**Kick-off: desktop gantry robot for driving screws, with two work tables**

Our customers are integrators who build bench cells for makers of handsets and similar small devices. They want a desktop gantry robot that picks up screws and drives them by itself. One person should load one table while the robot works at the other. We plan 200 robots a year.

**Work**
- The first job is a handset frame of 56 x 90 x 9 mm with eight M3 pan-head screws, tightened to at most 1.2 N m. The robot must hold the frame while it drives.
- Reach is 500 mm across, 300 mm fore and aft and 80 mm vertically.
- Speed is 800 mm/s horizontally and 400 mm/s vertically.
- Each table carries 8 kg.
- Position repeats within 0.05 mm.

**What it must take**
- The customers' electric clutch screwdriver: 26 mm round neck, M12x1 nose, 4 mm bit, 900 rpm, 0.2 to 1.2 N m.
- Their screw feeder: 118 x 200 mm in plan, about 3 kg. It offers each screw 7 mm behind its front edge.
- Mains of 110 or 230 V, with at most 500 W drawn.
- Shop air at 0.5 to 0.6 MPa.

**Place and handling**
- The bench space is 950 mm wide, 700 mm deep and 900 mm high. Everything that moves stays inside it; the mains plug may stick out behind.
- Mass is at most 90 kg, because the cells are moved between lines.
- It runs indoors, eight hours a day. Screws get dropped, and they must not jam the tables.

**Safety**
- The operator can reach a stop button with either hand. A stop ends all driven motion, and the head must not sink. Releasing the button must start nothing.

Processes and suppliers are open. Please come back with a layout, sizes, and a verdict on each of these points.

**Design reasoning**

## What the screw and the cycle ask

Three load cases size the machine:

- **Driving.** I allow 77 N of bit pressure to keep a PH1 bit in its recess at 1.2 N m. That is an estimate to be tested.
- **Table.** 8 kg of load plus about 4 kg of moving parts gives 12 kg at 800 mm/s.
- **Head.** About 7 kg at 800 mm/s, of which some 2.1 kg also moves vertically.

## What moves, and what drives it

| Choice | Option | Outcome |
|---|---|---|
| Fore and aft | Each table moves under a fixed bridge | Chosen: 12 kg per drive, and the loaded table can wait at the front |
| | The bridge moves over fixed tables | About 23 kg. At 54 N it gains 2.3 m/s² and needs 136 mm to reach speed and 136 mm to stop, out of 300 mm. The beam also sweeps over the loader's hands |
| Drive | Toothed belt, 60 mm a turn | Chosen: 800 mm/s is 800 rpm |
| | Ball screw, 10 mm lead | 4,800 rpm, where a stepper has little torque left |
| Driver mount | Sprung float | Chosen: it follows the screw by itself |
| | Rigid on the Z slide | Z must match the screw's feed exactly, or it overloads or loses the bit |

The tables sit 148 mm to each side of the middle, with the feeder between them. X then covers both tables and the pick-up point.

## One belt drive, used four times

Every axis has a NEMA 23 stepper of 1.2 N m, a 20-tooth HTD 3M pulley and a 15 mm belt. One newton metre gives 2π x 1000 / 60 = 105 N at the belt. I count on 0.6 N m at 800 rpm and 0.8 N m at 400 rpm.

| Axis | Needs | Has |
|---|---|---|
| Y1, Y2 | 12 kg x 4.5 m/s² = 54 N | 63 N |
| X | 7 kg x 8 m/s² = 56 N | 63 N |
| Z, driving | 77 - 21 N of weight = 56 N | 84 N |
| Z, power off | 21 N | 0.6 N m brake: 63 N |

The belts are set to 50 N in each run. When a carriage close to its motor is pulled away from it, nearly the whole pull comes off the short run, which goes loose at little over 50 N. Y and X need more, and the motors can peak at 126 N. So the belts must be set tighter than the highest pull that the acceleration ramps allow, and the bearings checked for it.

The motor slides 8 mm in, to pass the belt over the flanges, and 2 mm out, to tension it. Polyurethane buffers begin 1 mm past each end of travel. A loaded table brings ½ x 12 x 0.8² = 3.8 J to three of them.

## A bridge that stays still under the bit

The beam is an aluminium extrusion, 132 mm high and 104 mm deep. It has an 8 mm web for the rails and two closed cells behind it. Taking the 8 x 120 mm web alone over 640 mm, 77 N bends it less than 0.01 mm. Twist comes on top and must be measured.

The bit stands 133 mm in front of the web. Its moment loads the two X rails, 76 mm apart, with 77 x 133 / 76 = 135 N each.

## Tables that shed dropped screws

Each table runs on one 20 mm rail below the deck. A saddle's 26 mm stem rises through a 30 mm slot. Its wings pass under a fixed strip, 114 mm wide, and its ribs rise beside the strip to the table. Screws from above land on the strip.

The strip stands 20 mm over the deck and is open at its sides, where a screw could roll into the slot. A lying M3 pan-head screw is 5.6 mm high, so a 7 mm lip is welded to the deck along each side of the slot. The lips run from one of the strip's spacers to the other, and the spacers close the ends. The wings pass 2 mm above the lips. The wings stop 26 mm short of the strip's spacers even on the buffers, which leaves room for a finger.

The 12 mm bed spans 380 mm. Under 200 N at mid-span it sags 0.16 mm without help from the rail, and the float absorbs that.

## Picking up and driving

The driver's neck is gripped in a slit block on two 8 mm rods with ball bushings. Two springs give 4.5 N/mm together over 15 mm of float. The bit presses 23 N at rest and 77 N at 12 mm.

The bit turns inside a vacuum sleeve. Its 5.8 mm mouth opens to 6.6 mm to find the screw head. The vacuum lifts the sleeve with 0.06 MPa x 38.5 mm² = 2.3 N, and its spring holds it down with at least 3.3 N.

The head can't move fore and aft, so a stop screw behind the feeder sets the pick-up point under the bit. The sideways position is taught.

A twin-rod cylinder of 10 mm bore presses the frame into its nest with 157 mm² x 0.5 MPa = 78 N.

## Pieces and how they are made

At 200 robots a year, most plates are milled and sheets laser cut, with no moulds. Only the posts and the beam earn an extrusion die.

| Pieces | Material | Process and what it asks |
|---|---|---|
| Base plate, front plate | 6061-T6 | Laser, then drill and tap |
| Members, beds, carriers, saddles, tables, Z parts | 6061-T6 | Mill; dowels set position |
| Posts, beam | 6063-T6 | Extrude, saw; mill the beam's rail seats |
| Deck and its lips, panels, console, head covers | DC01, 1.5 and 2 mm | Laser, bend, some welding, powder coat |
| Chassis | S235, 4 mm | Laser, tap, zinc |
| Axles, spacers, nozzle body and cap | 303 stainless | Turn |
| Pickup sleeve | Phosphor bronze | Turn |
| Nests | Acetal | Mill |
| Risers, pads | Phenolic laminate | Mill |

The base plate and beds hold about 3.2 dm³. In steel of the same thickness they would add 16 kg and break the 90 kg limit.

Where a piece sits on two dowels, one goes in a round hole and the other in a slot, so their spacing needs no tight tolerance.

The main bought parts are the rails, motors, drives, belts, bearings, cylinders, valves, power supplies and drag chains, besides the driver and feeder that the brief names.

## Stops, wires and air

Both stop buttons break both sides of the coil of one contactor with force-guided contacts. It cuts the 48 V motor supply, the screwdriver and the switched 24 V. The Z brake then falls in and the clamps vent. A separate reset button pulls the contactor in again.

Wires climb inside the left post, run through the beam's rear channel and reach the head by a drag chain on top. Two small chains carry air to the clamps.

## Building and servicing it

1. Dowel the base frame. Fit the left post, hang the beam on its dowels and close the right post up.
2. Fit the electrics and wire them from above.
3. Fit the front plate, then the beds, built on the bench with rail, belt and motor.
4. Fit the rear panel, deck, console, saddles, strips and tables.
5. Add the X drive and carriage, then the Z axis, float and nozzle.
6. Fit feeder, fixtures, chains and head cover.

With the console off, a 140 mm opening leads to the board. Grease ways in the front plate and rear panel line up with the table blocks. The nozzle unscrews by its flats for a new bit. Changing a supply or a drive means taking the chassis out from below.

## Against the brief

| Target | Verdict |
|---|---|
| Reach 500 x 300 x 80 mm | Met: the axes travel 500, 300 and 80 mm. Over fixtures, their air chains and the feeder, Z must be stopped higher |
| 800 and 400 mm/s | To be tested with full load |
| 8 kg per table | Met: the bed sees 200 x 380 / 4 / 3,456 mm³ = 5.5 MPa; a saddle wing with all 200 N on its side sees 200 x 52 / 1,296 mm³ = 8 MPa. The alloy's fatigue strength is about 95 MPa |
| 0.05 mm repeatability | To be tested. A microstep, at 6,400 a turn, is under 0.01 mm, but belts stretch |
| 1.2 N m | To be tested for bit slip |
| Frame held while driving | Met: to turn in its pocket, the frame must push back the clamp, which takes 78 N x 38 mm = 3.0 N m |
| Driver and feeder fit | Met: 26 mm bore and M12x1 thread; 120 mm between the feeder's bars, pick-up 7 mm behind its front edge |
| 950 mm wide | Met: about 825 mm. At the right end of X the chain hangs 89 mm past the post |
| 700 mm deep | Met: about 595 mm with hoses |
| 900 mm high | Met: 778 mm, at the chain |
| 90 kg | Met: about 80 kg |
| 110 or 230 V, 500 W | Voltage met: all three supplies take either. Power not shown: they can deliver 350 + 108 + 60 = 518 W, besides their losses. The cycle's draw must be summed, and the motor current limited if it passes 500 W |
| Air at 0.5 to 0.6 MPa | Met: the clamp force is worked at 0.5 MPa |
| Eight hours a day | To be tested: heat in the base, and the life of belts, chains and hoses |
| Dropped screws | To be tested: the lips stop a rolling screw, but one that bounces can still clear them. If it jams a table, the slot needs brushes too |
| Loading one table while the robot works at the other | Missed: it needs the locked doors described below |
| Stops | Either hand has a button at its end of the console, and releasing it starts nothing, as the reset is separate. The rest is missed: one welded contact can defeat a stop. X and the tables have no brakes, so they coast, at worst to their buffers. The 48 V and the step signals must be cut on a delay, so that the drives brake them first and the Z brake grips before the head can sink: a table takes 0.8 / 4.5 = 0.18 s |

Three weak spots stay open. The steppers have no encoders, so a stalled axis goes unnoticed until it homes; they need encoders that halt the cycle. The stop circuit has no certified safety relay, and a welded contact in its one contactor can defeat a stop. It needs that relay and a second contactor in series, and must refuse a reset while either is welded. There is no light curtain, so the integrator must guard the moving tables. The stop circuit must take a door with a lock for each table: it opens only once that table is held still and the head away from it, and neither may move there until it is wired in and locked. A hand at 2 m/s covers 2,000 x 0.18 = 360 mm while a table stops, so a curtain won't fit in the 105 mm of bench depth left.

Three things have to be worked out for this: which contacts open at once and which after the delay, how a table is proved to stand still, and where the relay, the second contactor and the doors' wires go in the base.

The model that follows still lacks the tighter belt setting, the encoders, the delayed cut, the safety relay and second contactor, and the locked doors, and I won't release it until they are in.

design.py (build123d, millimetres) builds the pieces and their assembly, and ends with product, the parts list, where each made piece names the folder of its shop programs. Part 1 of 5:

FILE: design.py
"""Desktop screw fastening gantry robot: two Y tables under a fixed bridge, an X carriage, and a Z head with a floating driver."""

import math
from functools import cache

from build123d import *


# Base
HALF = 330                      # half the width of the base, and of the gap between the posts
DECK_X = HALF - 0.5             # the bent deck goes in between the posts with room
FOOT = 12
FRONT_Y, FRONT_T, REAR_Y = 50, 8, 548
BASE_Y = FRONT_Y + FRONT_T
BASE_T = 12
FLOOR_Z = FOOT + BASE_T
DECK_Z, DECK_R = 153, 20
SHEET, THIN = 2, 1.5
INNER_X, INNER_Y = DECK_X - SHEET, REAR_Y - SHEET
CROSS_YS, CROSS_T, CROSS_H = (66, 446), 16, 72
SIDE_T, SIDE_W, SIDE_H = 15, 100, 102
CROSS_X = HALF - SIDE_T
CROSS_BOLT_XS, CROSS_END_ZS, FRONT_BOLT_XS, FRONT_BOLT_Z = (-305, -130, 130, 305), (42, 78), (-190, -100, 100, 190), 60
SIDE_BOLT_X, SIDE_BOLT_YS = 321, (436, 492)
CROSS_DOWEL_X, SIDE_DOWEL_Z = 200, 60               # dowels square the frame from the base plate to the beam
SERVICE_W, SERVICE_ZS = 140, (38, 142)              # with the console off, a hand reaches the board and the drives' plugs through here
FOOT_X, FOOT_YS, FOOT_D = 280, (100, 510), 40
FEET = [(x, y) for x in (-FOOT_X, FOOT_X) for y in FOOT_YS]
HATCH_X, HATCH_YS, HATCH_LAP, TONGUE_W, TONGUE_Y, CHASSIS_T = 279, (82, 432), (20, 7), 80, 320, 4      # the electrics come out underneath
CHASSIS_SCREWS = [(s * (HATCH_X + HATCH_LAP[0] / 2), y) for s in (-1, 1) for y in (150, 285, 420)]
SKIRT_YS, SKIRT_Z = (75, 532), FOOT + BASE_T / 2
LAMP_X, LAMP_YS, REAR_LAMP_YS = 298, (91, 121), (481, 510)

# Console
CONSOLE_X, CONSOLE_TOP, CONSOLE_R, CHEEK_X = 325.5, 149, 17, 305
KNEE_Z, SLOPE = 90, 56
SLOPE_RUN = (CONSOLE_TOP - KNEE_Z) / math.tan(math.radians(SLOPE))
PANEL = Plane(origin=(0, 0, KNEE_Z), x_dir=(1, 0, 0), z_dir=(0, -math.sin(math.radians(SLOPE)), math.cos(math.radians(SLOPE))))
BUTTON_ROW, LED_X, START_X, RED_XS, STOP_X = 36, 110, 148, (186, 224), 274
KEYPAD_W, KEYPAD_H, KEYPAD_ROW = 102, 42, 30
GRIP_X, GRIP_W, GRIP_Z, GRIP_H, GRIP_D = 176, 110, 36, 27, 18.5
GRIP_SCREW_X, GRIP_SCREW_Z, GRIP_BACK = 40, 57, THIN + GRIP_D      # under the pockets' upper lips
CONSOLE_SCREWS = [(s * GRIP_X + k * GRIP_SCREW_X, GRIP_SCREW_Z) for s in (-1, 1) for k in (-1, 1)]
CONSOLE_PIN_X, CONSOLE_PIN_ZS = 313, (34, 110)

# Bridge
POST_W, POST_D, POST_FRONT, POST_R, BRIDGE_TOP = 37, 106, 411, 6, 606
POST_Y = POST_FRONT + POST_D / 2
POST_WALL, POST_PORT_X, POST_PORT_Y = 8, 17, 24
POST_BOLTS = [(y, z) for y in (426, 502) for z in (40, 110)]
POST_DOWELS, POST_EARTH = [(y, 75) for y in (426, 502)], (464, 110)
RISER_HOLE, RISER_HOLE_D = (470, 75), 24            # cable way from the base into the left post
BEAM_Z, BEAM_H, END_T, FLANGE = 540, 132, 10, 6
BEAM_X, BEAM_BACK = HALF - END_T, POST_FRONT + POST_D - SHEET
WEB_Y, WEB = 446, 8                                 # every motor hangs behind 8 mm of plate
CHANNEL_H, CELL_WALL = 60, 3.5
BEAM_PORTS = [(y, BEAM_Z + s * 56) for y in (459, 507) for s in (-1, 1)]
END_BOLTS = [(432, 530), (502, 524), (502, 556)]
END_DOWELS = [(434, 546), (500, 540)]
WEB_DOWELS = [(WEB_Y + WEB / 2, BEAM_Z + s * 50) for s in (-1, 1)]
BEAM_HOLE = (470, BEAM_Z)
COVER_H, COVER_SCREW_Z = 96, 36
END_SCREW_X, END_SCREW_Y = HALF - END_T / 2, 430
TOP_SCREWS = [(-208, 470), (-198, 470)]
BACK_SCREWS = [(x, BEAM_Z + z) for x in (-300, 0, 300) for z in (-44, 44)]
BACK_HOLE, SENSOR_WAY, BEAM_EARTH = (-270, 522), (-312, 549), (-262, 560)
PLUG_WAY = 20                   # the plugs of the driver's cord pass these holes before the split grommets go in
ESD_Z, ESD_STUD = 574, 5

# Belt drive, alike on all four axes: x runs from motor to idler, z stands on the mounting face
BELT_PITCH, PULLEY_TEETH, BELT_W, BELT_T, BELT_Z = 3, 20, 15, 1.2, 3.5
LEAD = BELT_PITCH * PULLEY_TEETH
PULLEY_D, FLANGE_D, PULLEY_Z0, PULLEY_Z1 = 18.34, 25, 2, 20
BELT_IN = PULLEY_D / 2
BELT_OUT = BELT_IN + BELT_T
X_BELT, Y_BELT, Z_BELT = 1200, 852, 480
MOTOR_W, MOTOR_L, MOTOR_BOLTS, MOTOR_PILOT, SHAFT_D, SHAFT_FLAT = 56.4, 56, 47.14, 38.1, 8, 3.5      # NEMA 23
MOTOR_FLANGE, BRAKE_D, BRAKE_L = 5, 50, 20
SLACKEN, TAKE_UP = 8, 2         # the motor slides in until the belt passes over the wheels' flanges, and out to tension it
MOTOR_SLOT, SLOT_SHIFT = SLACKEN + TAKE_UP, (SLACKEN - TAKE_UP) / 2
BEARING_D, BEARING_BORE, BEARING_W = 13, 6, 5       # 686
SPACER_D, SPACER_BORE, SPACER_L = 8, 6.2, PULLEY_Z1 - PULLEY_Z0 - 2 * BEARING_W
CLIP_Z, CLIP_D, CLIP_W = PULLEY_Z1 + 0.1, 4, 0.75   # DIN 6799 size 4
AXLE_TOP, AXLE_THREAD, AXLE_NECK, AXLE_HEX, AXLE_COLLAR = 22.4, 8, 4.6, 10, 1.5
CLAMP_L, CLAMP_BACK, CLAMP_Z0, CLAMP_SINK, CLAMP_BOLT_X, CLAMP_BOLT_Y = 32, 18.4, 1.5, 2, 12, 14.4
JAW_T, JAW_TOP, JAW_SCREW_X, JAW_SCREW_Z, JAW_TEETH, SQUEEZE = 4, 25, 6, 21.5, 10, 0.1
SEAT = 1                        # depth of the rails' seats
RAIL_PITCH = 60
RAIL15 = dict(w=15, h=12.5, screw=4, sink=5.3, block_w=34, block_l=57, top=24, under=4.5, holes=(26, 26), thread=4, nipple=(5, 5.7, 18.5))      # grease nipple: diameter, length, height
RAIL20 = dict(w=20, h=17.5, screw=5, sink=8.5, block_w=44, block_l=77.5, top=30, under=4.6, holes=(36, 32), thread=5, nipple=(7, 12, 24))
LOW, HIGH = RAIL15["top"] - SEAT, RAIL20["top"] - SEAT      # carriages above their mounting faces
CARRIAGE_T = 10
FLAG_L, FLAG_W, FLAG_OUT, FLAG_HOLES = 24, 8, 8.5, (4, 12)
# Past the end of its range a carriage runs 1 mm to its buffers. They stop it from full speed within the next 4 mm: the head on one, a loaded table on three smaller ones.
# Then it stands on a steel pin, 1 mm short of the sensor and with the flag 1.5 mm off the slot's floor.
BUFFER_D, Y_BUFFER_D, Z_BUFFER_D, BUFFER_L, OVERRUN = 15, 12, 10, 12, 5
STOP_PIN_L = BUFFER_L + 1 - OVERRUN
SENSOR_HOLES, SENSOR_EAR, SENSOR_SEAT_W, SENSOR_SINK = 10, 3.5, 8, 5

# Y axes
Y_TRAVEL, Y_MID, TABLE_X = 300, 305, 148
TABLE_YS = {"y1": 212, "y2": 339}
BED_W, BED_L, BED_T, BED_Y = 144, 487, 12, 302
BED_Z = FLOOR_Z + CROSS_H + BED_T
BED_BOLT_X, Y_BELT_X, Y_RAIL_L, Y_BLOCK_Y, Y_FLAG_X = 64, -42, 464, 39, 32
CARRIER_L, CARRIER_Z = 132, BED_Z + HIGH
STRIP_W, STRIP_L, STRIP_T, STRIP_SCREW_X, SPACER_H, STOP_T = 114, 482, 4, 48, 20, 12
LIP_X, LIP_H = 27, 7            # a lying M3 pan screw is 5.6 mm high
STOP_YS = (Y_MID - (STRIP_L - STOP_T) / 2, Y_MID + (STRIP_L - STOP_T) / 2)
STOP_H, STOP_BOLT_X, STOP_PANEL_X, STOP_PANEL_Z = DECK_Z - SHEET - BED_Z, 40, 20, 17
BLOCK_WAY_W, BLOCK_WAY_H, NIPPLE_WAY, NIPPLE_Z = 48, 28.5, 9, RAIL20["nipple"][2] - SEAT
BED_DOWEL_X, Y_BUFFER_XS, Y_PIN_X, SADDLE_DOWEL_Y, KEY_WAY = 22, (-15, 0, 15), -34, 26, 8
STEM_W, STEM_L, STEM_H, WING_T, SADDLE_L, RIB_W, RIB_H, SADDLE_BOLT_YS = 26, 96, 15, 9, 136, 12, 10, (-40, -12, 12, 40)
SADDLE_SINK = 7.4
TABLE_W, TABLE_L, TABLE_T, GRID = 142, 176, 8, 39
SADDLE_Z = CARRIER_Z + CARRIAGE_T
TABLE_Z = SADDLE_Z + STEM_H + WING_T + RIB_H + TABLE_T
RIB_X = (TABLE_W - RIB_W) / 2
TABLE_BOLTS = [(x, y) for x in (-RIB_X, RIB_X) for y in (-GRID, GRID)]
TABLE_DOWELS = [(-RIB_X, -27), (RIB_X, 27)]

# Fixtures: x runs outboard from the middle of the fixture
FIXTURE_X, FIXTURE_Y = 138, 10
RISER_L, RISER_W, RISER_H, RISER_X, RISER_SINK = 94, 40, 25, -3, 6
RISER_BOLT_XS = (TABLE_X - FIXTURE_X - GRID / 2, TABLE_X - FIXTURE_X + GRID / 2)
RISER_DOWEL_X, NEST_DOWELS = TABLE_X - FIXTURE_X, [(-34, -20), (24, 0)]
FIXTURE_W, FIXTURE_T = 108, 8
FIXTURE_Z = TABLE_Z + RISER_H + FIXTURE_T
PAD_W, PAD_L, PAD_T, PAD_Y = 90, 50, 8, 61
NEST_H, NEST_BODY, NEST_WING, NEST_SCREW_X, NEST_SCREW_Y = 28, 124, 15, 32, 72
WORK_W, WORK_L, WORK_T, WORK_X, WORK_Z = 56, 90, 9, -14, 21
POCKET_PLAY, POCKET_LEAD_IN, FINGER_W = 0.2, 1.5, 24
WORK_SCREWS = [(x, y) for x in (-20, 20) for y in (-36, -12, 12, 36)]
BRACKET_X0, BRACKET_X1, BRACKET_W, BRACKET_T, BRACKET_BOLTS = 38, 114, 44, 8, [(46, -14), (46, 14)]
CYLINDER_X, CYLINDER_L, CYLINDER_H, STROKE, CYLINDER_BOLTS = 66, 36, 26, 10, [(84, -17), (84, 17)]
CLAMP_OPEN = STROKE - 2         # the work stops the cylinder 2 mm short of its stroke
YOKE_T, YOKE_TOP, PUSHER_W, PUSHER_BOLT_Y = 9, 28, 30, 9
YOKE_X = CYLINDER_X - CLAMP_OPEN - YOKE_T
CHAIN_BOLTS = [(105, -12), (105, 0)]

# X axis
X_TRAVEL, X_RAIL_L, X_RAIL_Z = 500, 636, 38
X_CARRIAGE_H, X_FLAG_Z, PAD_Z, PAD_H, PAD_X = 118, 16.5, 54, 7, 28.5
X_CARRIAGE_Y = WEB_Y - LOW

# Head
HEAD_W, HEAD_FRONT, HEAD_STEP_Y, HEAD_REAR = 90, 343, 406, 489
HEAD_BOTTOM, HEAD_STEP_Z, HEAD_TOP, ROOF_R, ROOF_Y, HEAD_BEND = 465, 623, 770, 140, 431, 2.5
HEAD_SCREW_ZS = (519, 673)
CORD_HOLE, TUBE_HOLE = (466, 753), (458, 650)       # in the left side
HEAD_PLAY, WING_SCREW, WING_TAB_ZS = 0.4, (-34, 750), (743, 757)
SEAT_L, SEAT_RAMP, PAINT = 14, 5, 0.1               # the Z plate's seats under the cover's screws
Z_TRAVEL, Z_FACE_Y, Z_PLATE_ZS = 80, HEAD_STEP_Y - WEB, (467, 757)
Z_RAIL_X, Z_RAIL_ZS, Z_RAIL_HOLE_Z, Z_BLOCK_Z = 24, (480, 690), 500, 622
Z_BELT_X, Z_BELT_Z, Z_CLAMP_Z = -12, 607, 634
SLIDE_Y, SLIDE_W, SLIDE_ZS = Z_FACE_Y - LOW, 60, (388, 553, 679)
Z_STOP_Z, Z_STOP_T, Z_STOP_XS, Z_STOP_BOLT_XS, Z_BUFFER_X = 692, 10, (17, 43), (23, 37), 37
LUG_X, LUG_Z, LUG_W, LUG_L, LUG_H, LUG_BOLT_ZS, LUG_SINK = -35, 493, 14, 20, 32, (6, 16), 7      # the lower stop
STRIKER_Z, LOW_BUFFER_Y = LUG_Z + LUG_H + BUFFER_L + 1 + Z_TRAVEL, (Z_FACE_Y + SLIDE_Y) / 2
HOUSING_SCREWS, Z_SENSOR_WAY = [(-32, 645), (3, 645)], (26, 746)
GUARD_SCREW_X = 32
HOUSING_HOLE_D = 26
HOUSING_HOLE, SHELF_Z, SHELF_SCREWS, SHELF_CHAIN_XS = (-25, 743), 731, [(5, 712), (30, 712)], (4, 16)
EJECTOR, EJECTOR_SCREW_X = (8, 446), 26

# Float, driver and nozzle, about the bit's axis
BIT_Y, FLOAT_TRAVEL = 313, 15
FLOAT_Z, FLOAT_H, FOOT_T = SLIDE_ZS[0], 34, 8
FLOAT_OUTLINE = [(30, -22), (38, -14), (38, 27), (30, 50)]
ROD_X, ROD_D, ROD_L, ROD_SINK, BUSH_D, BUSH_L = 28, 8, 75, 3, 15, 37
NECK_D, SET_SCREW_X, FLOAT_SCREW_ZS, PINCH_Y, SLIT = 26, 25, (9, 25), 21, 1.5
FOOT_BOLT_X, FOOT_DOWEL_X, FLOAT_STOP_X, ROD_THREAD, PINCH_SINK, PINCH_THREAD = 14, 24, 22, 9, 20, 14
NUT_Z, DRIVER_TOP, TIP_Z = 345, 596, 290
NOZZLE_D, NOZZLE_L, SLEEVE_D, SLEEVE_TRAVEL, PORT_Z = 18, 32, 7, 5, 15
NOZZLE_Z = NUT_Z - NOZZLE_L
NOSE_M, CAP_M, FINE, NOSE_THREAD, RELIEF = 12, 14, 1, 6, 2                    # the nozzle's two fine threads
CAP_Z, CAP_L, CAP_CONE, ELBOW_SEAT = 10, 20, 6, 1
SEAL_Z, SEAL_D, BIT_WAY, SPRING_TOP, SPRING_WAY = 22, 6.5, 4.4, 18, 8.4
SLEEVE_FLANGE, SLEEVE_FLANGE_D, SLEEVE_BORE, MOUTH_D, MOUTH_L = 3, 10, 4.6, 5.8, 2.2
MOUTH_LEAD_IN, SPANNER, BODY_FLAT_ZS, CAP_FLAT_ZS = 0.4, 16, (23, NOZZLE_L), (CAP_Z - CAP_L, 0)

# Feeder
FEEDER_W, FEEDER_Y, FEEDER_L, FEEDER_STEP, FEEDER_DECK, FEEDER_H, FEEDER_FOOT = 118, 306, 200, 79, 81, 169, 8
STAND_W, STAND_H, TRAY_W, TRAY_T, BAR_W, BAR_H = 80, 20, 140, 8, 10, 20
TRAY_Z = DECK_Z + STAND_H + TRAY_T
PILLAR_D, PILLAR_THREAD = 18, 12
PILLAR_YS, BAR_BOLT_YS, BAR_SCREW_YS, BAR_SCREW_Z = (340, 480), (-85, 85), (-65, 65), 14
END_BAR_L, END_BAR_GAP, END_BAR_BOLT_X, END_SCREW_L = 60, 8, 20, 30

# Drag chains
X_CHAIN_Y, X_CHAIN_W, X_CHAIN_H, X_CHAIN_END, X_CHAIN_BEND, X_CHAIN_R = 504.5, 27, 24, -305, 246, 73
X_CHAIN_PITCH, Y_CHAIN_PITCH, CHAIN_WALL = 30, 18, 1.5
X_CHAIN_HOLE, X_CHAIN_HOLE_D, X_CHAIN_SCREW_XS = (-290, 503), 20, [X_CHAIN_END + k * X_CHAIN_PITCH for k in (1, 2)]
Y_CHAIN_X, Y_CHAIN_W, Y_CHAIN_H, Y_CHAIN_END, Y_CHAIN_R, Y_CHAIN_RUNS = 239, 20, 15, 545, 40, 523
Y_CHAIN_HOLE_Y, Y_CHAIN_SCREW_YS = 535, [Y_CHAIN_END - k * Y_CHAIN_PITCH for k in (2, 3)]

# Electrics and air
MOTOR_SUPPLY, CONTROL_SUPPLY = (219, 265), (-215, 290)
RELAY, MAINS_BLOCK, MANIFOLD = (170, 500), (262, 478), (-100, 492)      # behind the rear panel, where a hand reaches them
EARTH, BONDS, CHASSIS_EARTH, DECK_STUD, PANEL_STUD = (303, 534), [(-298, 486), (303, 486)], (-215, 405), (Y_CHAIN_X, 470), (207, 34)
LUG_T, TOOTH_T = 1, 0.5         # of an earth wire's ring terminal, and of the serrated washer under it
DRIVES = {"y1": (-120, 160), "y2": (120, 160), "x": (-120, 290), "z": (120, 290)}      # their plugs and switches face the board
SUPPLY_EARS = {"motor": [(x, y) for x in (-40, 40) for y in (-113, 113)], "control": [(x, y) for x in (-30, 30) for y in (-70, 70)]}
DRIVE_EARS, RELAY_EARS, MAINS_BLOCK_EARS, MANIFOLD_EARS = [(0, -56), (0, 56)], [(0, -35), (0, 35)], [(-26, 0), (26, 0)], [(-44, 0), (44, 0)]
VALVE_PITCH = 19
BOARD, BOARD_W, BOARD_L, BOARD_T, STANDOFF = (0, 185), 124, 190, 1.6, 10
PIN_PITCH = 2.5                 # JST XH and XA
BOARD_HOLE_D, BOARD_HOLES = 3.2, [(x, y) for x in (-57, 57) for y in (-90, 0, 90)]
PLUG_EDGE = 53
BOARD_PLUGS = {"left buttons": (-33, -83), "keypad": (0, -83), "right buttons": (33, -83), "left lamps": (-30, -69), "stops": (0, -69), "right lamps": (30, -69),
               **{name: (-PLUG_EDGE, y) for name, y in (("y1 home", -58), ("y2 home", -44), ("x home", -30), ("z home", -16), ("vacuum", 12), ("24 V", 58))},
               **{name: (PLUG_EDGE, y) for name, y in (("y1", -33), ("y2", -16), ("z", 16), ("x", 33), ("rear lamps", 52))},
               "valves": (-39, 85), "driver": (-20, 85), "feeder": (-7, 85), "fan": (4, 85), "brake": (14, 85), "pendant": (26.5, 85), "relay": (43, 85)}
INLET, FAN, VENT, BULKHEAD, GLANDS = (258, 60), (30, 85), (-265, 108), (-300, 52), [(-268, 52), (-238, 52)]
FEEDER_SOCKET, PENDANT_SOCKET = (-35, 60), (-55, 118)      # of two sizes, so that neither plug fits the other's socket
INLET_EAR, FAN_HOLES, PANEL_SCREW_XS = 30, 71.5, (-300, -100, 100, 300)
POWER_BOX, POWER_BOX_EAR = (452, 359), 83
REGULATOR, REGULATOR_EAR = (-208, 490), 28

# Screws
PITCH = {3: 0.5, 4: 0.7, 5: 0.8, 6: 1, 8: 1.25}
CLEAR = {3: 3.4, 4: 4.5, 5: 5.5, 6: 6.6}
COUNTERBORE = {3: 6.5, 4: 8, 5: 9.5, 6: 11}
CLINCH = {3: (4.2, 6.3, 1.5), 4: (5.4, 7.9, 2)}      # self-clinching nuts: hole, outside, height
CAP_HEAD = {3: 5.5, 4: 7, 5: 8.5, 6: 10}
LEAD_IN, TIGHT, BEARING_TIGHT = 0.4, 0.02, 0.01      # of fits, and the interference of dowels and of bearings
DOWEL_L, DOWEL_IN = 16, 8       # a dowel's length, and how deep it is pressed in
DOWEL_PLAY, DOWEL_SLIP = 1, 0.02      # of two dowels, the second stands in a slot: its play along and across
EDGE_BREAK = 0.3                # of the cut edges of large sheets, which are brushed after the laser
POINT = 0.3                     # a 118 degree drill's point, in diameters
UP, DOWN, LEFT, RIGHT, FORE, AFT = (0, 0, 1), (0, 0, -1), (-1, 0, 0), (1, 0, 0), (0, -1, 0), (0, 1, 0)
SIDES = (-1, 1)
STANDING, HANGING = (Align.CENTER, Align.CENTER, Align.MIN), (Align.CENTER, Align.CENTER, Align.MAX)


# Features

def aim(point, way):
    """The place at a point whose z axis looks along way."""
    return Plane(origin=point, z_dir=way).location


def upright(y):
    """The plane at depth y that looks forward, with x across and z up."""
    return Plane.XZ.offset(-y)


def slab(x0, x1, y0, y1, z0, z1, mode=Mode.ADD):
    with Locations(((x0 + x1) / 2, (y0 + y1) / 2, (z0 + z1) / 2)):
        Box(abs(x1 - x0), abs(y1 - y0), abs(z1 - z0), mode=mode)


def boss(points, way, d, height, mode=Mode.ADD):
    with Locations(*[aim(p, way) for p in points]):
        Cylinder(d / 2, height, align=STANDING, mode=mode)


def bore(points, way, d, depth):
    """Flat-bottomed holes into a face that looks along way."""
    with Locations(*[aim(p, way) for p in points]):
        Cylinder(d / 2, depth, align=HANGING, mode=Mode.SUBTRACT)


def drill(points, way, d, depth):
    """Blind holes that end in the drill's point."""
    bore(points, way, d, depth)
    with Locations(*[aim(p, way) * Pos(0, 0, -depth) for p in points]):
        Cone(0, d / 2, POINT * d, align=HANGING, mode=Mode.SUBTRACT)


def tap(points, way, m, depth):
    """Blind threads, drilled three pitches deeper."""
    drill(points, way, m - PITCH[m], depth + 3 * PITCH[m])
    bore(points, way, m, depth)


def ream(points, way, d, depth):
    """Close-fitting holes with a lead-in."""
    bore(points, way, d, depth)
    with Locations(*[aim(p, way) for p in points]):
        Cone(d / 2, d / 2 + LEAD_IN, LEAD_IN, align=HANGING, mode=Mode.SUBTRACT)


def dowel_hole(points, way, d, depth=DOWEL_IN):
    """Blind reamed holes, with room under the dowel."""
    ream(points, way, d, depth + 2)
    drill(points, way, d - 0.2, depth + 2.5)


def dowel_slot(point, other, way, d, depth=DOWEL_IN + 2):
    """Holds a dowel close across, and leaves it play toward the other dowel. It has a lead-in."""
    face = Plane(origin=point, x_dir=Vector(point) - Vector(other), z_dir=way)
    with BuildSketch(face) as slot:
        SlotCenterToCenter(DOWEL_PLAY, d + DOWEL_SLIP)
    extrude(slot.sketch, -depth, mode=Mode.SUBTRACT)
    with BuildSketch(face) as mouth:
        SlotCenterToCenter(DOWEL_PLAY, d + DOWEL_SLIP + 2 * LEAD_IN)
    extrude(mouth.sketch, -LEAD_IN, taper=45, mode=Mode.SUBTRACT)


def dowel_pair(points, way, d, depth):
    """A reamed hole places the piece on its first dowel, and a slot squares it on the second."""
    first, second = points
    ream([first], way, d, depth)
    dowel_slot(second, first, way, d, min(depth, DOWEL_IN + 2))


def break_edges(t, size, free=lambda middle: True):
    """Breaks the cut edges of a sheet on both its faces, but for those of the round holes. Of a welded piece, free picks those that lie in no seam."""
    skins = [face for face in faces() if 2 * face.area > t * face.outer_wire().length]
    rims = [edge for face in skins for edge in face.edges() if not edge.is_closed and free(edge @ 0.5)]
    if size:
        chamfer([edge for edge in rims if rims.count(edge) == 1], size)


def counterbore(points, way, m, depth, sink=None):
    bore(points, way, CLEAR[m], depth)
    bore(points, way, COUNTERBORE[m], sink or m + 0.4)


def countersink(points, way, m, depth):
    bore(points, way, CLEAR[m], depth)
    with Locations(*[aim(p, way) for p in points]):
        Cone(0, 1.12 * m, 1.12 * m, align=HANGING, mode=Mode.SUBTRACT)


def turned(*profile):
    """A body of revolution about z through points (radius, z)."""
    with BuildSketch(Plane.XZ) as section:
        Polygon(*profile, align=None)
    revolve(section.sketch, Axis.Z)


def bent(points, t, r):
    """The section of a sheet whose outside runs anticlockwise through points, with inside radius r."""
    points = [Vector(p) for p in points]
    normals = [Vector(0, 0, 1).cross(b - a).normalized() for a, b in zip(points, points[1:])]
    inside = [p + (m + n) * (t / (1 + m.dot(n))) for p, m, n in zip(points, normals[:1] + normals, normals + normals[-1:])]
    with BuildSketch() as section:
        with BuildLine():
            FilletPolyline(*points, radius=r + t)
            FilletPolyline(*inside, radius=r)
            Line(points[0], inside[0])
            Line(points[-1], inside[-1])
        make_face()
    return section.sketch


def mirrored(points):
    """The outline whose right half runs through points."""
    with BuildSketch() as outline:
        Polygon(*points, *[(-x, y) for x, y in reversed(points)], align=None)
    return outline.sketch


def around(centre, offsets):
    return [(centre[0] + u, centre[1] + v) for u, v in offsets]


def square(side):
    return [(u * side / 2, v * side / 2) for u in SIDES for v in SIDES]


def rail_holes(count, middle=0):
    return [middle + (k - (count - 1) / 2) * RAIL_PITCH for k in range(count)]


def block_holes(size):
    return [(u * size["holes"][0] / 2, v * size["holes"][1] / 2) for u in SIDES for v in SIDES]


def span(belt):
    """Half the distance between a belt's two wheels."""
    return (belt - LEAD) / 4


def motor_seat(frame, belt, depth):
    """Slots in which the motor slides to tension its belt, and the thread for the idler's axle."""
    with BuildSketch(Plane(frame)) as slots:
        with Locations((SLOT_SHIFT - span(belt), 0)):
            SlotCenterToCenter(MOTOR_SLOT, MOTOR_PILOT + 0.2)
            with Locations(*square(MOTOR_BOLTS)):
                SlotCenterToCenter(MOTOR_SLOT, CLEAR[5])
    extrude(slots.sketch, -depth, mode=Mode.SUBTRACT)
    bore([(frame * Pos(span(belt), 0, 0)).position], frame.z_axis.direction, 6, depth)


def clamp_seat(frame, height):
    """The recess that locates a belt clamp under a carriage, and its two screw holes."""
    with BuildSketch(Plane(frame).offset(height)) as recess:
        with Locations((0, (1 + CLAMP_BACK + 0.05) / 2)):
            RectangleRounded(CLAMP_L + 8, CLAMP_BACK + 0.05 - 1, 3.5)
    extrude(recess.sketch, CLAMP_SINK, mode=Mode.SUBTRACT)
    counterbore([(frame * Pos(s * CLAMP_BOLT_X, CLAMP_BOLT_Y, height + CARRIAGE_T)).position for s in SIDES], frame.z_axis.direction, 4, CARRIAGE_T)


def drive_frame(origin, along, out):
    return Plane(origin=origin, x_dir=along, z_dir=out).location


# Base

def hatch(lap_x, lap_y, round_feet):
    """The outline of the base plate's hatch, or of the chassis that laps over it; it keeps clear of the front feet."""
    x, front, rear = HATCH_X + lap_x, HATCH_YS[0] - lap_y, HATCH_YS[1] + lap_y
    notch_x, notch_y = FOOT_X - FOOT_D / 2 - round_feet, FOOT_YS[0] + FOOT_D / 2 + round_feet
    half = [(notch_x, front), (notch_x, notch_y), (x, notch_y), (x, rear)]
    with BuildSketch() as outline:
        Polygon(*half, *[(-u, v) for u, v in reversed(half)], align=None)
        fillet(outline.vertices(), 5)
    return outline.sketch


CROSS_DOWELS = [(s * CROSS_DOWEL_X, y) for s in SIDES for y in CROSS_YS]
BAY_SCREWS = around(MANIFOLD, MANIFOLD_EARS) + around(RELAY, RELAY_EARS) + around(MAINS_BLOCK, MAINS_BLOCK_EARS)


def make_base_plate():
    with BuildPart() as plate:
        with BuildSketch():
            with Locations((0, (BASE_Y + INNER_Y) / 2)):
                Rectangle(2 * INNER_X, INNER_Y - BASE_Y)
            add(hatch(0, 0, 7), mode=Mode.SUBTRACT)
            with Locations((0, HATCH_YS[1])):
                RectangleRounded(TONGUE_W, 2 * (HATCH_YS[1] - TONGUE_Y), 10)      # carries the front pillar
        extrude(amount=BASE_T)
        top = lambda points: [(x, y, BASE_T) for x, y in points]
        bore(top([(x, y) for x in CROSS_BOLT_XS for y in CROSS_YS] + [(s * SIDE_BOLT_X, y) for s in SIDES for y in SIDE_BOLT_YS]), UP, CLEAR[6], BASE_T)
        bore(top([(0, y) for y in PILLAR_YS]), UP, CLEAR[5], BASE_T)
        bore(top(FEET), UP, 8, BASE_T)
        bore(top(BAY_SCREWS + [EARTH] + BONDS), UP, 4, BASE_T)
        ream(top(CROSS_DOWELS), UP, 5 - TIGHT, BASE_T)
        bore(top(CHASSIS_SCREWS), UP, 5, BASE_T)
        for s in SIDES:
            tap([(s * INNER_X, y, SKIRT_Z - FOOT) for y in SKIRT_YS], (s, 0, 0), 3, 8)
        tap([(x, INNER_Y, SKIRT_Z - FOOT) for x in PANEL_SCREW_XS], AFT, 4, 10)
    return plate.part


UNIT_SCREWS = around(MOTOR_SUPPLY, SUPPLY_EARS["motor"]) + around(CONTROL_SUPPLY, SUPPLY_EARS["control"]) + [p for at in DRIVES.values() for p in around(at, DRIVE_EARS)]


def make_chassis():
    # Carries the supplies, drives and board. It is wired from above, and comes out only to change a supply or a drive
    with BuildPart() as chassis:
        with BuildSketch():
            add(hatch(*HATCH_LAP, 2))
            with Locations(BOARD):
                with GridLocations(13, 1, 7, 1):
                    SlotOverall(120, 6, rotation=90, mode=Mode.SUBTRACT)      # air inlet under the board
        extrude(amount=-CHASSIS_T)
        top = lambda points: [(x, y, 0) for x, y in points]
        bore(top(CHASSIS_SCREWS), UP, CLEAR[5], CHASSIS_T)
        bore(top([(0, PILLAR_YS[0])]), UP, 12, CHASSIS_T)
        bore(top(UNIT_SCREWS + [CHASSIS_EARTH]), UP, 4, CHASSIS_T)
        bore(top(around(BOARD, BOARD_HOLES)), UP, 3, CHASSIS_T)
    return chassis.part


def cross_bar(middle):
    """Carries the Y beds; cables pass through its windows. The base plate's left dowel places it, and the right one, in a slot, squares it."""
    with BuildPart() as member:
        with BuildSketch(Plane.XZ):
            with Locations((0, CROSS_H / 2)):
                Rectangle(2 * CROSS_X, CROSS_H)
                with GridLocations(520, 1, 2, 1):
                    RectangleRounded(64, 44, 10, mode=Mode.SUBTRACT)
            with Locations((0, SERVICE_ZS[0] - FLOOR_Z + middle / 2)):
                RectangleRounded(SERVICE_W, middle, 10, mode=Mode.SUBTRACT)
        extrude(amount=CROSS_T / 2, both=True)
        tap([(x, 0, 0) for x in CROSS_BOLT_XS], DOWN, 6, 10)
        dowel_hole([(-CROSS_DOWEL_X, 0, 0)], DOWN, 5)
        dowel_slot((CROSS_DOWEL_X, 0, 0), (-CROSS_DOWEL_X, 0, 0), DOWN, 5)
        tap([(s * TABLE_X + k * BED_BOLT_X, 0, CROSS_H) for s in SIDES for k in SIDES], UP, 6, 13)
        dowel_hole([(s * TABLE_X + BED_DOWEL_X, 0, CROSS_H) for s in SIDES], UP, 5 - TIGHT)
    return member.part


def make_cross_member():
    # Ties the two side plates
    with BuildPart() as member:
        add(cross_bar(44))
        for s in SIDES:
            tap([(s * CROSS_X, 0, z - FLOOR_Z) for z in CROSS_END_ZS], (s, 0, 0), 6, 13)
            dowel_hole([(s * CROSS_X, 0, SIDE_DOWEL_Z - FLOOR_Z)], (s, 0, 0), 5 - TIGHT)
    return member.part


def make_front_member():
    # Open between the beds, for a hand
    with BuildPart() as member:
        add(cross_bar(SERVICE_ZS[1] - SERVICE_ZS[0]))
        bore([(x, CROSS_T / 2, FRONT_BOLT_Z - FLOOR_Z) for x in FRONT_BOLT_XS], AFT, CLEAR[5], CROSS_T)
    return member.part


def make_side_plate(side):
    # Stands in a notch of the deck's skirt and carries a post
    with BuildPart() as plate:
        slab(0, side * SIDE_T, -SIDE_W / 2, SIDE_W / 2, 0, SIDE_H)
        outside = lambda points: [(side * SIDE_T, y - POST_Y, z - FLOOR_Z) for y, z in points]
        bore(outside(POST_BOLTS), (side, 0, 0), CLEAR[6], SIDE_T)
        bore(outside([POST_EARTH]), (side, 0, 0), CLEAR[4], SIDE_T)
        dowel_pair(outside(POST_DOWELS), (side, 0, 0), 5, SIDE_T)
        ream([(0, CROSS_YS[1] - POST_Y, SIDE_DOWEL_Z - FLOOR_Z)], (-side, 0, 0), 5, SIDE_T)
        counterbore(outside([(CROSS_YS[1], z) for z in CROSS_END_ZS]), (side, 0, 0), 6, SIDE_T)
        if side < 0:
            bore(outside([RISER_HOLE]), LEFT, RISER_HOLE_D, SIDE_T)
        tap([(side * (SIDE_BOLT_X - CROSS_X), y - POST_Y, 0) for y in SIDE_BOLT_YS], DOWN, 6, 12)
    return plate.part


def shoulders(half, z0, z1, r):
    """The base's outline from the front, with its two round shoulders."""
    with BuildSketch() as outline:
        with Locations((0, (z0 + z1) / 2)):
            Rectangle(2 * half, z1 - z0)
        fillet(outline.vertices().group_by(Axis.Y)[-1], r)
    return outline.sketch


GREASE_PORTS = [(s * TABLE_X, BED_Z + NIPPLE_Z) for s in SIDES]      # a grease gun meets the nipple of a table at the end of its travel
Y_MOTOR_Y = BED_Y + span(Y_BELT)
KEY_HOLES = [(s * TABLE_X + Y_BELT_X - MOTOR_BOLTS / 2, Y_MOTOR_Y + k * MOTOR_BOLTS / 2) for s in SIDES for k in SIDES]


def make_front_plate(edge=EDGE_BREAK):
    with BuildPart() as plate:
        with BuildSketch(Plane.XZ):
            add(shoulders(HALF, FOOT, DECK_Z, DECK_R))
            with Locations((0, sum(SERVICE_ZS) / 2)):
                RectangleRounded(SERVICE_W, SERVICE_ZS[1] - SERVICE_ZS[0], 10, mode=Mode.SUBTRACT)      # ways for cables and a hand
            with Locations(*[(s * 260, 84) for s in SIDES]):
                RectangleRounded(64, 92, 10, mode=Mode.SUBTRACT)
        extrude(amount=-FRONT_T)
        break_edges(FRONT_T, edge)
        bore([(x, FRONT_T, FRONT_BOLT_Z) for x in FRONT_BOLT_XS], AFT, 5, FRONT_T)
        bore([(x, FRONT_T, z) for x, z in CONSOLE_SCREWS], AFT, 4, FRONT_T)
        bore([(x, FRONT_T, z) for x, z in GREASE_PORTS], AFT, NIPPLE_WAY, FRONT_T)
        ream([(s * CONSOLE_PIN_X, FRONT_T, z) for s in SIDES for z in CONSOLE_PIN_ZS], AFT, 5 - TIGHT, FRONT_T)
    return plate.part


def make_deck(edge=EDGE_BREAK):
    with BuildPart() as deck:
        extrude(upright(BASE_Y) * bent([(DECK_X, FOOT), (DECK_X, DECK_Z), (-DECK_X, DECK_Z), (-DECK_X, FOOT)], SHEET, DECK_R - SHEET), REAR_Y - BASE_Y, dir=AFT)
        slab(-HALF, HALF, POST_Y - SIDE_W / 2 - 1, POST_Y + SIDE_W / 2 + 1, FOOT, FLOOR_Z + SIDE_H + 1, Mode.SUBTRACT)
        with BuildSketch(Plane.XY.offset(DECK_Z)):
            with Locations(*[(s * TABLE_X, Y_MID) for s in SIDES]):
                RectangleRounded(STEM_W + 4, Y_TRAVEL + STEM_L + 2 * (OVERRUN + 1), 4)      # under the cover strips
            with Locations(*[(s * TABLE_X, Y_MOTOR_Y) for s in SIDES]):
                RectangleRounded(50, MOTOR_BOLTS + 14, 4)      # here and through the plugged holes a key reaches the motors' screws, to set the belts
        extrude(amount=-SHEET, mode=Mode.SUBTRACT)
        break_edges(SHEET, edge)
        top = lambda points: [(x, y, DECK_Z) for x, y in points]
        bore(top([(s * LAMP_X, y) for s in SIDES for y in LAMP_YS] + [(LAMP_X, y) for y in REAR_LAMP_YS]), UP, 16.3, SHEET)
        bore(top([(s * TABLE_X + k * STRIP_SCREW_X, y) for s in SIDES for k in SIDES for y in STOP_YS]), UP, CLEAR[4], SHEET)
        bore(top([(0, y) for y in PILLAR_YS]), UP, CLEAR[5], SHEET)
        bore(top([(s * Y_CHAIN_X, Y_CHAIN_HOLE_Y) for s in SIDES]), UP, 14, SHEET)
        bore(top([(s * Y_CHAIN_X, y) for s in SIDES for y in Y_CHAIN_SCREW_YS]), UP, CLINCH[3][0], SHEET)
        bore(top([DECK_STUD]), UP, 4, SHEET)      # under the right chain
        bore(top(KEY_HOLES), UP, KEY_WAY, SHEET)
        for s in SIDES:
            bore([(s * DECK_X, y, SKIRT_Z) for y in SKIRT_YS], (s, 0, 0), 3.8, SHEET)
    return deck.part


PANEL_SCREWS = [(x, SKIRT_Z) for x in PANEL_SCREW_XS] + [(s * TABLE_X + k * STOP_PANEL_X, BED_Z + STOP_PANEL_Z) for s in SIDES for k in SIDES]


def make_rear_panel(edge=EDGE_BREAK):
    with BuildPart() as panel:
        with BuildSketch(Plane.XZ):
            add(shoulders(INNER_X - 0.5, FOOT, DECK_Z - SHEET - 0.5, DECK_R - SHEET - 0.5))
            with Locations(INLET):
                RectangleRounded(48, 28, 1, mode=Mode.SUBTRACT)      # IEC 60320 C14 module
            for k in range(-3, 4):
                with Locations((FAN[0], FAN[1] + 10 * k)):
                    SlotOverall(2 * math.sqrt(38 ** 2 - (10 * k) ** 2), 6, mode=Mode.SUBTRACT)
            with Locations(VENT):
                with GridLocations(1, 9, 1, 7):
                    SlotOverall(70, 5, mode=Mode.SUBTRACT)
        extrude(amount=-SHEET)
        break_edges(SHEET, edge)
        back = lambda points: [(x, SHEET, z) for x, z in points]
        bore(back(PANEL_SCREWS), AFT, 4.8, SHEET)
        bore(back(around(FAN, square(FAN_HOLES))), AFT, CLEAR[4], SHEET)
        bore(back([PANEL_STUD]), AFT, 4, SHEET)
        bore(back(around(INLET, [(-INLET_EAR, 0), (INLET_EAR, 0)])), AFT, 3.6, SHEET)
        bore(back([PENDANT_SOCKET, BULKHEAD]), AFT, 16.3, SHEET)
        bore(back(GLANDS + [FEEDER_SOCKET]), AFT, 12.3, SHEET)
        bore(back(GREASE_PORTS), AFT, NIPPLE_WAY, SHEET)
    return panel.part


def make_pillar():
    # Carries the feeder through the deck
    height = DECK_Z - SHEET - FLOOR_Z
    with BuildPart() as pillar:
        Cylinder(PILLAR_D / 2, height, align=STANDING)
        chamfer(pillar.edges().filter_by(GeomType.CIRCLE), 0.5)
        tap([(0, 0, 0)], DOWN, 5, PILLAR_THREAD)
        tap([(0, 0, height)], UP, 5, PILLAR_THREAD)
    return pillar.part


# Console: a folded face, two cheeks and two grip trays, TIG welded and ground flush

CONSOLE_PROFILE = [(FRONT_Y, CONSOLE_TOP), (SLOPE_RUN, CONSOLE_TOP), (0, KNEE_Z), (0, FOOT), (FRONT_Y, FOOT)]
ROLL_Z = CONSOLE_TOP - CONSOLE_R


def make_console_face(edge=EDGE_BREAK):
    sine, cosine = math.sin(math.radians(SLOPE)), math.cos(math.radians(SLOPE))
    roll_row = (ROLL_Z - KNEE_Z + THIN * cosine) / sine
    bend_row = (CONSOLE_TOP - KNEE_Z) / sine - 2 * THIN * math.tan(math.radians(SLOPE / 2))
    with BuildPart() as face:
        extrude(Plane.YZ * bent(CONSOLE_PROFILE, THIN, THIN), CONSOLE_X, both=True)
        with BuildSketch(PANEL.offset(5)):      # the corners follow the cheeks' rolled shoulders
            with Locations(*[(s * (CONSOLE_X - CONSOLE_R / 2 + 1), roll_row + 20) for s in SIDES]):
                Rectangle(CONSOLE_R + 2, 40)
            with Locations(*[(s * (CONSOLE_X - CONSOLE_R), roll_row) for s in SIDES]):
                Ellipse(CONSOLE_R, CONSOLE_R / sine, mode=Mode.SUBTRACT)
            with Locations(*[(s * (CHEEK_X + 15), bend_row + 15) for s in SIDES]):
                Rectangle(30, 30)
        extrude(amount=-25, mode=Mode.SUBTRACT)
        with BuildSketch(PANEL):
            for d, xs in ((8.2, [LED_X]), (16.3, [START_X, *RED_XS]), (22.4, [STOP_X])):
                with Locations(*[(s * x, BUTTON_ROW) for s in SIDES for x in xs]):
                    Circle(d / 2)
            with Locations((0, KEYPAD_ROW)):
                RectangleRounded(KEYPAD_W - 12, KEYPAD_H - 12, 1)
        extrude(amount=-THIN, mode=Mode.SUBTRACT)
        with BuildSketch(Plane.XZ):
            with Locations(*[(s * GRIP_X, GRIP_Z + GRIP_H / 2) for s in SIDES]):
                RectangleRounded(GRIP_W, GRIP_H, 1)
        extrude(amount=-THIN, mode=Mode.SUBTRACT)
        break_edges(THIN, edge, lambda middle: GRIP_Z - 1 < middle.Z < GRIP_Z + GRIP_H + 1 and abs(middle.X) < CHEEK_X)      # where the hands go in
    return face.part


def make_right_cheek():
    behind = PANEL.offset(-THIN)
    inner_knee = KNEE_Z - THIN * math.tan(math.radians((90 - SLOPE) / 2))
    front_at = lambda z: THIN + (z - inner_knee) / math.tan(math.radians(SLOPE))
    bend_y, flange_top = FRONT_Y - 2 * THIN, 124
    shoulder = Solid.make_cylinder(CONSOLE_R, FRONT_Y, Plane(origin=(CONSOLE_X - CONSOLE_R, 0, ROLL_Z), x_dir=UP, z_dir=AFT), 90).split(behind, Keep.BOTTOM)
    with BuildPart() as cheek:
        with BuildSketch(Plane.YZ.offset(CONSOLE_X)) as side:
            Polygon((THIN, FOOT + THIN), (bend_y, FOOT + THIN), (bend_y, flange_top), (bend_y - THIN, flange_top), (bend_y - THIN, flange_top + THIN),
                    (FRONT_Y, flange_top + THIN), (FRONT_Y, ROLL_Z), (front_at(ROLL_Z), ROLL_Z), (THIN, inner_knee), align=None)
            fillet(side.vertices().group_by(Axis.X)[0], THIN)
        extrude(amount=-THIN)
        thicken(shoulder.faces().filter_by(GeomType.CYLINDER)[0], -THIN)
        slab(CHEEK_X, CONSOLE_X - CONSOLE_R, front_at(CONSOLE_TOP), FRONT_Y, CONSOLE_TOP - THIN, CONSOLE_TOP)
        extrude(Plane.XY.offset(FOOT + THIN) * bent([(CONSOLE_X, bend_y - 2), (CONSOLE_X, FRONT_Y), (CHEEK_X, FRONT_Y)], THIN, THIN), flange_top - FOOT - THIN, dir=UP)
        bore([(CONSOLE_PIN_X, FRONT_Y, z) for z in CONSOLE_PIN_ZS], AFT, 5.4, THIN)      # these hang on the front plate's pins, which bear the robot when it is carried
    return cheek.part


def make_left_cheek():
    with BuildPart() as cheek:
        add(mirror(make_right_cheek(), Plane.YZ, mode=Mode.PRIVATE))
    return cheek.part


def make_grip_tray():
    """Open at the top, so that fingers hook behind the console's face."""
    x, height = GRIP_W / 2 + THIN, GRIP_H + 6
    with BuildPart() as tray:
        extrude(Plane.XY.offset(THIN + 1) * bent([(x, 0), (x, GRIP_D), (-x, GRIP_D), (-x, 0)], THIN, THIN), height - THIN - 1, dir=UP)
        extrude(Plane.YZ * bent([(0, -THIN), (GRIP_D, -THIN), (GRIP_D, 5)], THIN, THIN), GRIP_W / 2 - THIN - 1, both=True)
        bore([(s * GRIP_SCREW_X, GRIP_D, GRIP_SCREW_Z - GRIP_Z) for s in SIDES], AFT, 4.8, THIN)
    return tray.part


# Y axes

Y_DRIVE = drive_frame((Y_BELT_X, 0, 0), FORE, UP)


def make_y_bed():
    with BuildPart() as bed:
        Box(BED_W, BED_L, BED_T, align=HANGING)
        Box(RAIL20["w"] + 0.05, BED_L, SEAT, align=HANGING, mode=Mode.SUBTRACT)
        with BuildSketch(Plane.XY.offset(-BED_T)):
            with Locations((Y_BELT_X - 10, span(Y_BELT) - SLOT_SHIFT)):
                RectangleRounded(MOTOR_W + 23, MOTOR_W + MOTOR_SLOT + 3, 6)
        extrude(amount=BED_T - WEB, mode=Mode.SUBTRACT)
        motor_seat(Y_DRIVE, Y_BELT, BED_T)
        bore([(0, y, 0) for y in rail_holes(8, Y_MID - BED_Y)], UP, 5, BED_T)
        counterbore([(s * BED_BOLT_X, y - BED_Y, 0) for s in SIDES for y in CROSS_YS], UP, 6, BED_T)
        dowel_pair([(BED_DOWEL_X, y - BED_Y, -BED_T) for y in CROSS_YS], DOWN, 5, BED_T)
        counterbore([(s * STOP_BOLT_X, y - BED_Y, -BED_T) for s in SIDES for y in STOP_YS], DOWN, 4, BED_T)
    return bed.part


Y_SENSOR_Z, Y_BUFFER_Z = HIGH - THIN / 2, (HIGH + STOP_H) / 2      # the blocks pass under the buffers, so that only the carrier meets them

def make_y_stop():
    # Carries three buffers, a stop pin, the home sensor, the deck and the cover strip
    with BuildPart() as stop:
        Box(STRIP_W, STOP_T, STOP_H, align=STANDING)
        with BuildSketch(upright(STOP_T / 2)):
            RectangleRounded(BLOCK_WAY_W, 2 * BLOCK_WAY_H, 3.5)      # the block's wiper runs in here as the buffer gives
            with Locations((Y_FLAG_X, STOP_H / 2)):
                Rectangle(SENSOR_SEAT_W, STOP_H)
        extrude(amount=SENSOR_SINK, mode=Mode.SUBTRACT)
        bore([(x, STOP_T / 2, Y_BUFFER_Z) for x in (*Y_BUFFER_XS, Y_PIN_X)] + [(s * STOP_PANEL_X, STOP_T / 2, STOP_PANEL_Z) for s in SIDES], AFT, 4, STOP_T)
        bore([(0, STOP_T / 2, NIPPLE_Z)], AFT, NIPPLE_WAY, STOP_T)
        bore([(Y_FLAG_X, STOP_T / 2, Y_SENSOR_Z + s * SENSOR_HOLES) for s in SIDES], AFT, 3, STOP_T)
        tap([(s * STRIP_SCREW_X, 0, STOP_H) for s in SIDES], UP, 4, 13)
        tap([(s * STOP_BOLT_X, 0, 0) for s in SIDES], DOWN, 4, 10)
    return stop.part


Y_BLOCK_SCREWS = [(v, s * Y_BLOCK_Y + u) for s in SIDES for u, v in block_holes(RAIL20)]


def make_y_carrier():
    with BuildPart() as carrier:
        with BuildSketch():
            with Locations((-3, 0)):
                RectangleRounded(84, CARRIER_L, 2)
        extrude(amount=CARRIAGE_T)
        clamp_seat(Pos(0, 0, -HIGH) * Y_DRIVE, HIGH)
        counterbore([(x, y, CARRIAGE_T) for x, y in Y_BLOCK_SCREWS], UP, 5, CARRIAGE_T)
        bore([(0, y, CARRIAGE_T) for y in SADDLE_BOLT_YS], UP, 5, CARRIAGE_T)
        ream([(0, s * SADDLE_DOWEL_Y, CARRIAGE_T) for s in SIDES], UP, 4 - TIGHT, CARRIAGE_T)
        bore([(Y_FLAG_X, y - CARRIER_L / 2, CARRIAGE_T) for y in FLAG_HOLES], UP, 3, CARRIAGE_T)
    return carrier.part


def make_saddle():
    """Its stem rises through the deck, its wings pass under the cover strip and stop 26 mm short of its spacers, so that they crush no finger."""
    wing_top = STEM_H + WING_T
    with BuildPart() as saddle:
        with BuildSketch():
            RectangleRounded(STEM_W, STEM_L, 4)
        extrude(amount=STEM_H)
        with BuildSketch(Plane.XY.offset(STEM_H)):
            Rectangle(TABLE_W, SADDLE_L)
            with GridLocations(1, STEM_L + 40, 1, 2):
                RectangleRounded(TABLE_W - 2 * RIB_W, 40, 9, mode=Mode.SUBTRACT)
        extrude(amount=WING_T + RIB_H)
        slab(RIB_W - TABLE_W / 2, TABLE_W / 2 - RIB_W, -SADDLE_L / 2, SADDLE_L / 2, wing_top, wing_top + RIB_H, Mode.SUBTRACT)
        counterbore([(0, y, wing_top) for y in SADDLE_BOLT_YS], UP, 5, wing_top, SADDLE_SINK)
        dowel_pair([(0, s * SADDLE_DOWEL_Y, 0) for s in SIDES], DOWN, 4, wing_top)
        tap([(x, y, wing_top + RIB_H) for x, y in TABLE_BOLTS], UP, 4, 10)
        ream([(x, y, wing_top + RIB_H) for x, y in TABLE_DOWELS], UP, 4 - TIGHT, WING_T + RIB_H)
    return saddle.part


def make_table():
    grid = [(i * GRID, j * GRID) for i in (-1.5, -0.5, 0.5, 1.5) for j in range(-2, 3) if (abs(i), abs(j)) != (1.5, 1)]
    with BuildPart() as table:
        with BuildSketch():
            RectangleRounded(TABLE_W, TABLE_L, 6)
        extrude(amount=-TABLE_T)
        bore([(x, y, 0) for x, y in grid], UP, 5, TABLE_T)
        counterbore([(x, y, 0) for x, y in TABLE_BOLTS], UP, 4, TABLE_T)
        dowel_pair([(x, y, 0) for x, y in TABLE_DOWELS], UP, 4, TABLE_T)
        ream([(0, s * GRID, 0) for s in SIDES], UP, 5, TABLE_T)      # for the fixture's dowels
    return table.part


def make_strip_spacer():
    with BuildPart() as spacer:
        Box(STRIP_W, STOP_T, SPACER_H, align=STANDING)
        bore([(s * STRIP_SCREW_X, 0, SPACER_H) for s in SIDES], UP, CLEAR[4], SPACER_H)
    return spacer.part


def make_cover_strip(edge=EDGE_BREAK):
    with BuildPart() as strip:
        Box(STRIP_W, STRIP_L, STRIP_T, align=STANDING)
        break_edges(STRIP_T, edge)
        countersink([(s * STRIP_SCREW_X, y - Y_MID, STRIP_T) for s in SIDES for y in STOP_YS], UP, 4, STRIP_T)
    return strip.part


def make_slot_lip(edge=EDGE_BREAK):
    """Welded to the deck beside a slot, it keeps rolling screws out. The strip's spacers close the ends."""
    with BuildPart() as lip:
        Box(SHEET, STRIP_L - 2 * STOP_T - 1, LIP_H, align=STANDING)
        break_edges(SHEET, edge, lambda middle: middle.Z > 1)
    return lip.part


# Pieces that the four belt drives share

def make_bearing_spacer():
    with BuildPart() as spacer:
        turned((SPACER_BORE / 2, 0), (SPACER_D / 2, 0), (SPACER_D / 2, SPACER_L), (SPACER_BORE / 2, SPACER_L))
    return spacer.part


def make_idler_axle():
    r, neck, groove = BEARING_BORE / 2, AXLE_NECK / 2, CLIP_D / 2
    with BuildPart() as axle:
        turned((0, -AXLE_THREAD), (neck, -AXLE_THREAD), (r, r - neck - AXLE_THREAD), (r, -RELIEF), (neck, -RELIEF), (neck, 0), (SPACER_D / 2, 0), (SPACER_D / 2, PULLEY_Z0), (r, PULLEY_Z0),
               (r, CLIP_Z), (groove, CLIP_Z), (groove, CLIP_Z + CLIP_W), (r, CLIP_Z + CLIP_W), (r, AXLE_TOP - LEAD_IN), (r - LEAD_IN, AXLE_TOP), (0, AXLE_TOP))
        with BuildSketch():
            RegularPolygon(AXLE_HEX / 2, 6, major_radius=False)
        extrude(amount=AXLE_COLLAR)
    return axle.part


def make_belt_clamp(height):
    """Backs the belt; the toothed jaw is screwed to its ledge, and squeezes the belt so that it has no backlash."""
    top = height + CLAMP_SINK
    with BuildPart() as clamp:
        slab(-CLAMP_L / 2, CLAMP_L / 2, BELT_IN, CLAMP_BACK, CLAMP_Z0, top)
        slab(-CLAMP_L / 2, CLAMP_L / 2, BELT_IN, BELT_OUT - SQUEEZE, CLAMP_Z0, BELT_Z + BELT_W + 0.2, Mode.SUBTRACT)
        bore([(s * JAW_SCREW_X, CLAMP_BACK, JAW_SCREW_Z) for s in SIDES], AFT, 3, CLAMP_BACK - BELT_IN)
        tap([(s * CLAMP_BOLT_X, CLAMP_BOLT_Y, top) for s in SIDES], UP, 4, 10)
    return clamp.part


def make_belt_jaw():
    """Its grooves take ten teeth of an HTD 3M belt."""
    with BuildPart() as jaw:
        slab(-CLAMP_L / 2, CLAMP_L / 2, BELT_IN - JAW_T, BELT_IN, CLAMP_Z0, JAW_TOP)
        with BuildSketch(upright(BELT_IN)):
            with Locations((0, BELT_Z + BELT_W - 10)):
                with GridLocations(BELT_PITCH, 1, JAW_TEETH, 1):
                    SlotOverall(21, 2, rotation=90)
        extrude(amount=1.3, mode=Mode.SUBTRACT)
        bore([(s * JAW_SCREW_X, BELT_IN, JAW_SCREW_Z) for s in SIDES], AFT, CLEAR[3], JAW_T)
    return jaw.part


def make_flag():
    """x = 0 is the end of the carriage."""
    with BuildPart() as flag:
        with BuildSketch():
            with Locations((FLAG_OUT - FLAG_L / 2, 0)):
                RectangleRounded(FLAG_L, FLAG_W, 1.5)
            with Locations(*[(-x, 0) for x in FLAG_HOLES]):
                Circle(CLEAR[3] / 2, mode=Mode.SUBTRACT)
        extrude(amount=THIN)
    return flag.part


# Bridge

def post_section():
    """The extrusion, with its inner face on x = 0: three cells, two screw ports, and grooves in both wide faces."""
    with BuildSketch() as section:
        Rectangle(POST_W, POST_D, align=(Align.MIN, Align.CENTER))
        fillet(section.vertices().group_by(Axis.X)[-1], POST_R)
        for y0, y1 in ((-POST_D / 2 + 4, -POST_PORT_Y - 2), (2 - POST_PORT_Y, POST_PORT_Y - 2), (POST_PORT_Y + 2, POST_D / 2 - 4)):
            with Locations(((POST_WALL + POST_W - 5.5) / 2, (y0 + y1) / 2)):
                RectangleRounded(POST_W - POST_WALL - 5.5, y1 - y0, 2, mode=Mode.SUBTRACT)
        with Locations(*[(POST_PORT_X, s * POST_PORT_Y) for s in SIDES]):
            Circle(4.5)
            Circle((4 - PITCH[4]) / 2, mode=Mode.SUBTRACT)
        with Locations(*[(POST_W, y) for y in (-30, 0, 30)], *[(0, s * POST_PORT_Y) for s in SIDES]):
            RectangleRounded(5, 5, 0.8, mode=Mode.SUBTRACT)
    return section.sketch


def make_post(side):
    with BuildPart() as post:
        extrude(Plane.XY.offset(FOOT) * (Rot(0, 0, 90 - 90 * side) * post_section()), BRIDGE_TOP - FOOT, dir=UP)
        inside, inward = (lambda points: [(0, y - POST_Y, z) for y, z in points]), (-side, 0, 0)
        bore(inside(POST_BOLTS + END_BOLTS), inward, 6, POST_WALL + 1)
        ream(inside(END_DOWELS + POST_DOWELS), inward, 5 - TIGHT, POST_WALL + 1)
        bore(inside([POST_EARTH]), inward, 4, POST_WALL + 1)
        for z, way in ((BRIDGE_TOP, UP), (FOOT, DOWN)):
            bore([(side * POST_PORT_X, s * POST_PORT_Y, z) for s in SIDES], way, 4, 12)
        if side < 0:
            bore(inside([RISER_HOLE, BEAM_HOLE]), inward, RISER_HOLE_D, POST_WALL + 1)
            bore(inside([(POWER_BOX[0], POWER_BOX[1] + s * POWER_BOX_EAR) for s in SIDES]), inward, 4, POST_WALL + 1)
        else:
            bore([(POST_W, 0, ESD_Z)], RIGHT, 4, 7)
    return post.part


def make_post_cap():
    with BuildPart() as cap:
        with BuildSketch() as outline:
            Rectangle(POST_W, POST_D, align=(Align.MIN, Align.CENTER))
            fillet(outline.vertices().group_by(Axis.X)[-1], POST_R)
            with Locations(*[(POST_PORT_X, s * POST_PORT_Y) for s in SIDES]):
                Circle(2.4, mode=Mode.SUBTRACT)
        extrude(amount=-SHEET)
    return cap.part
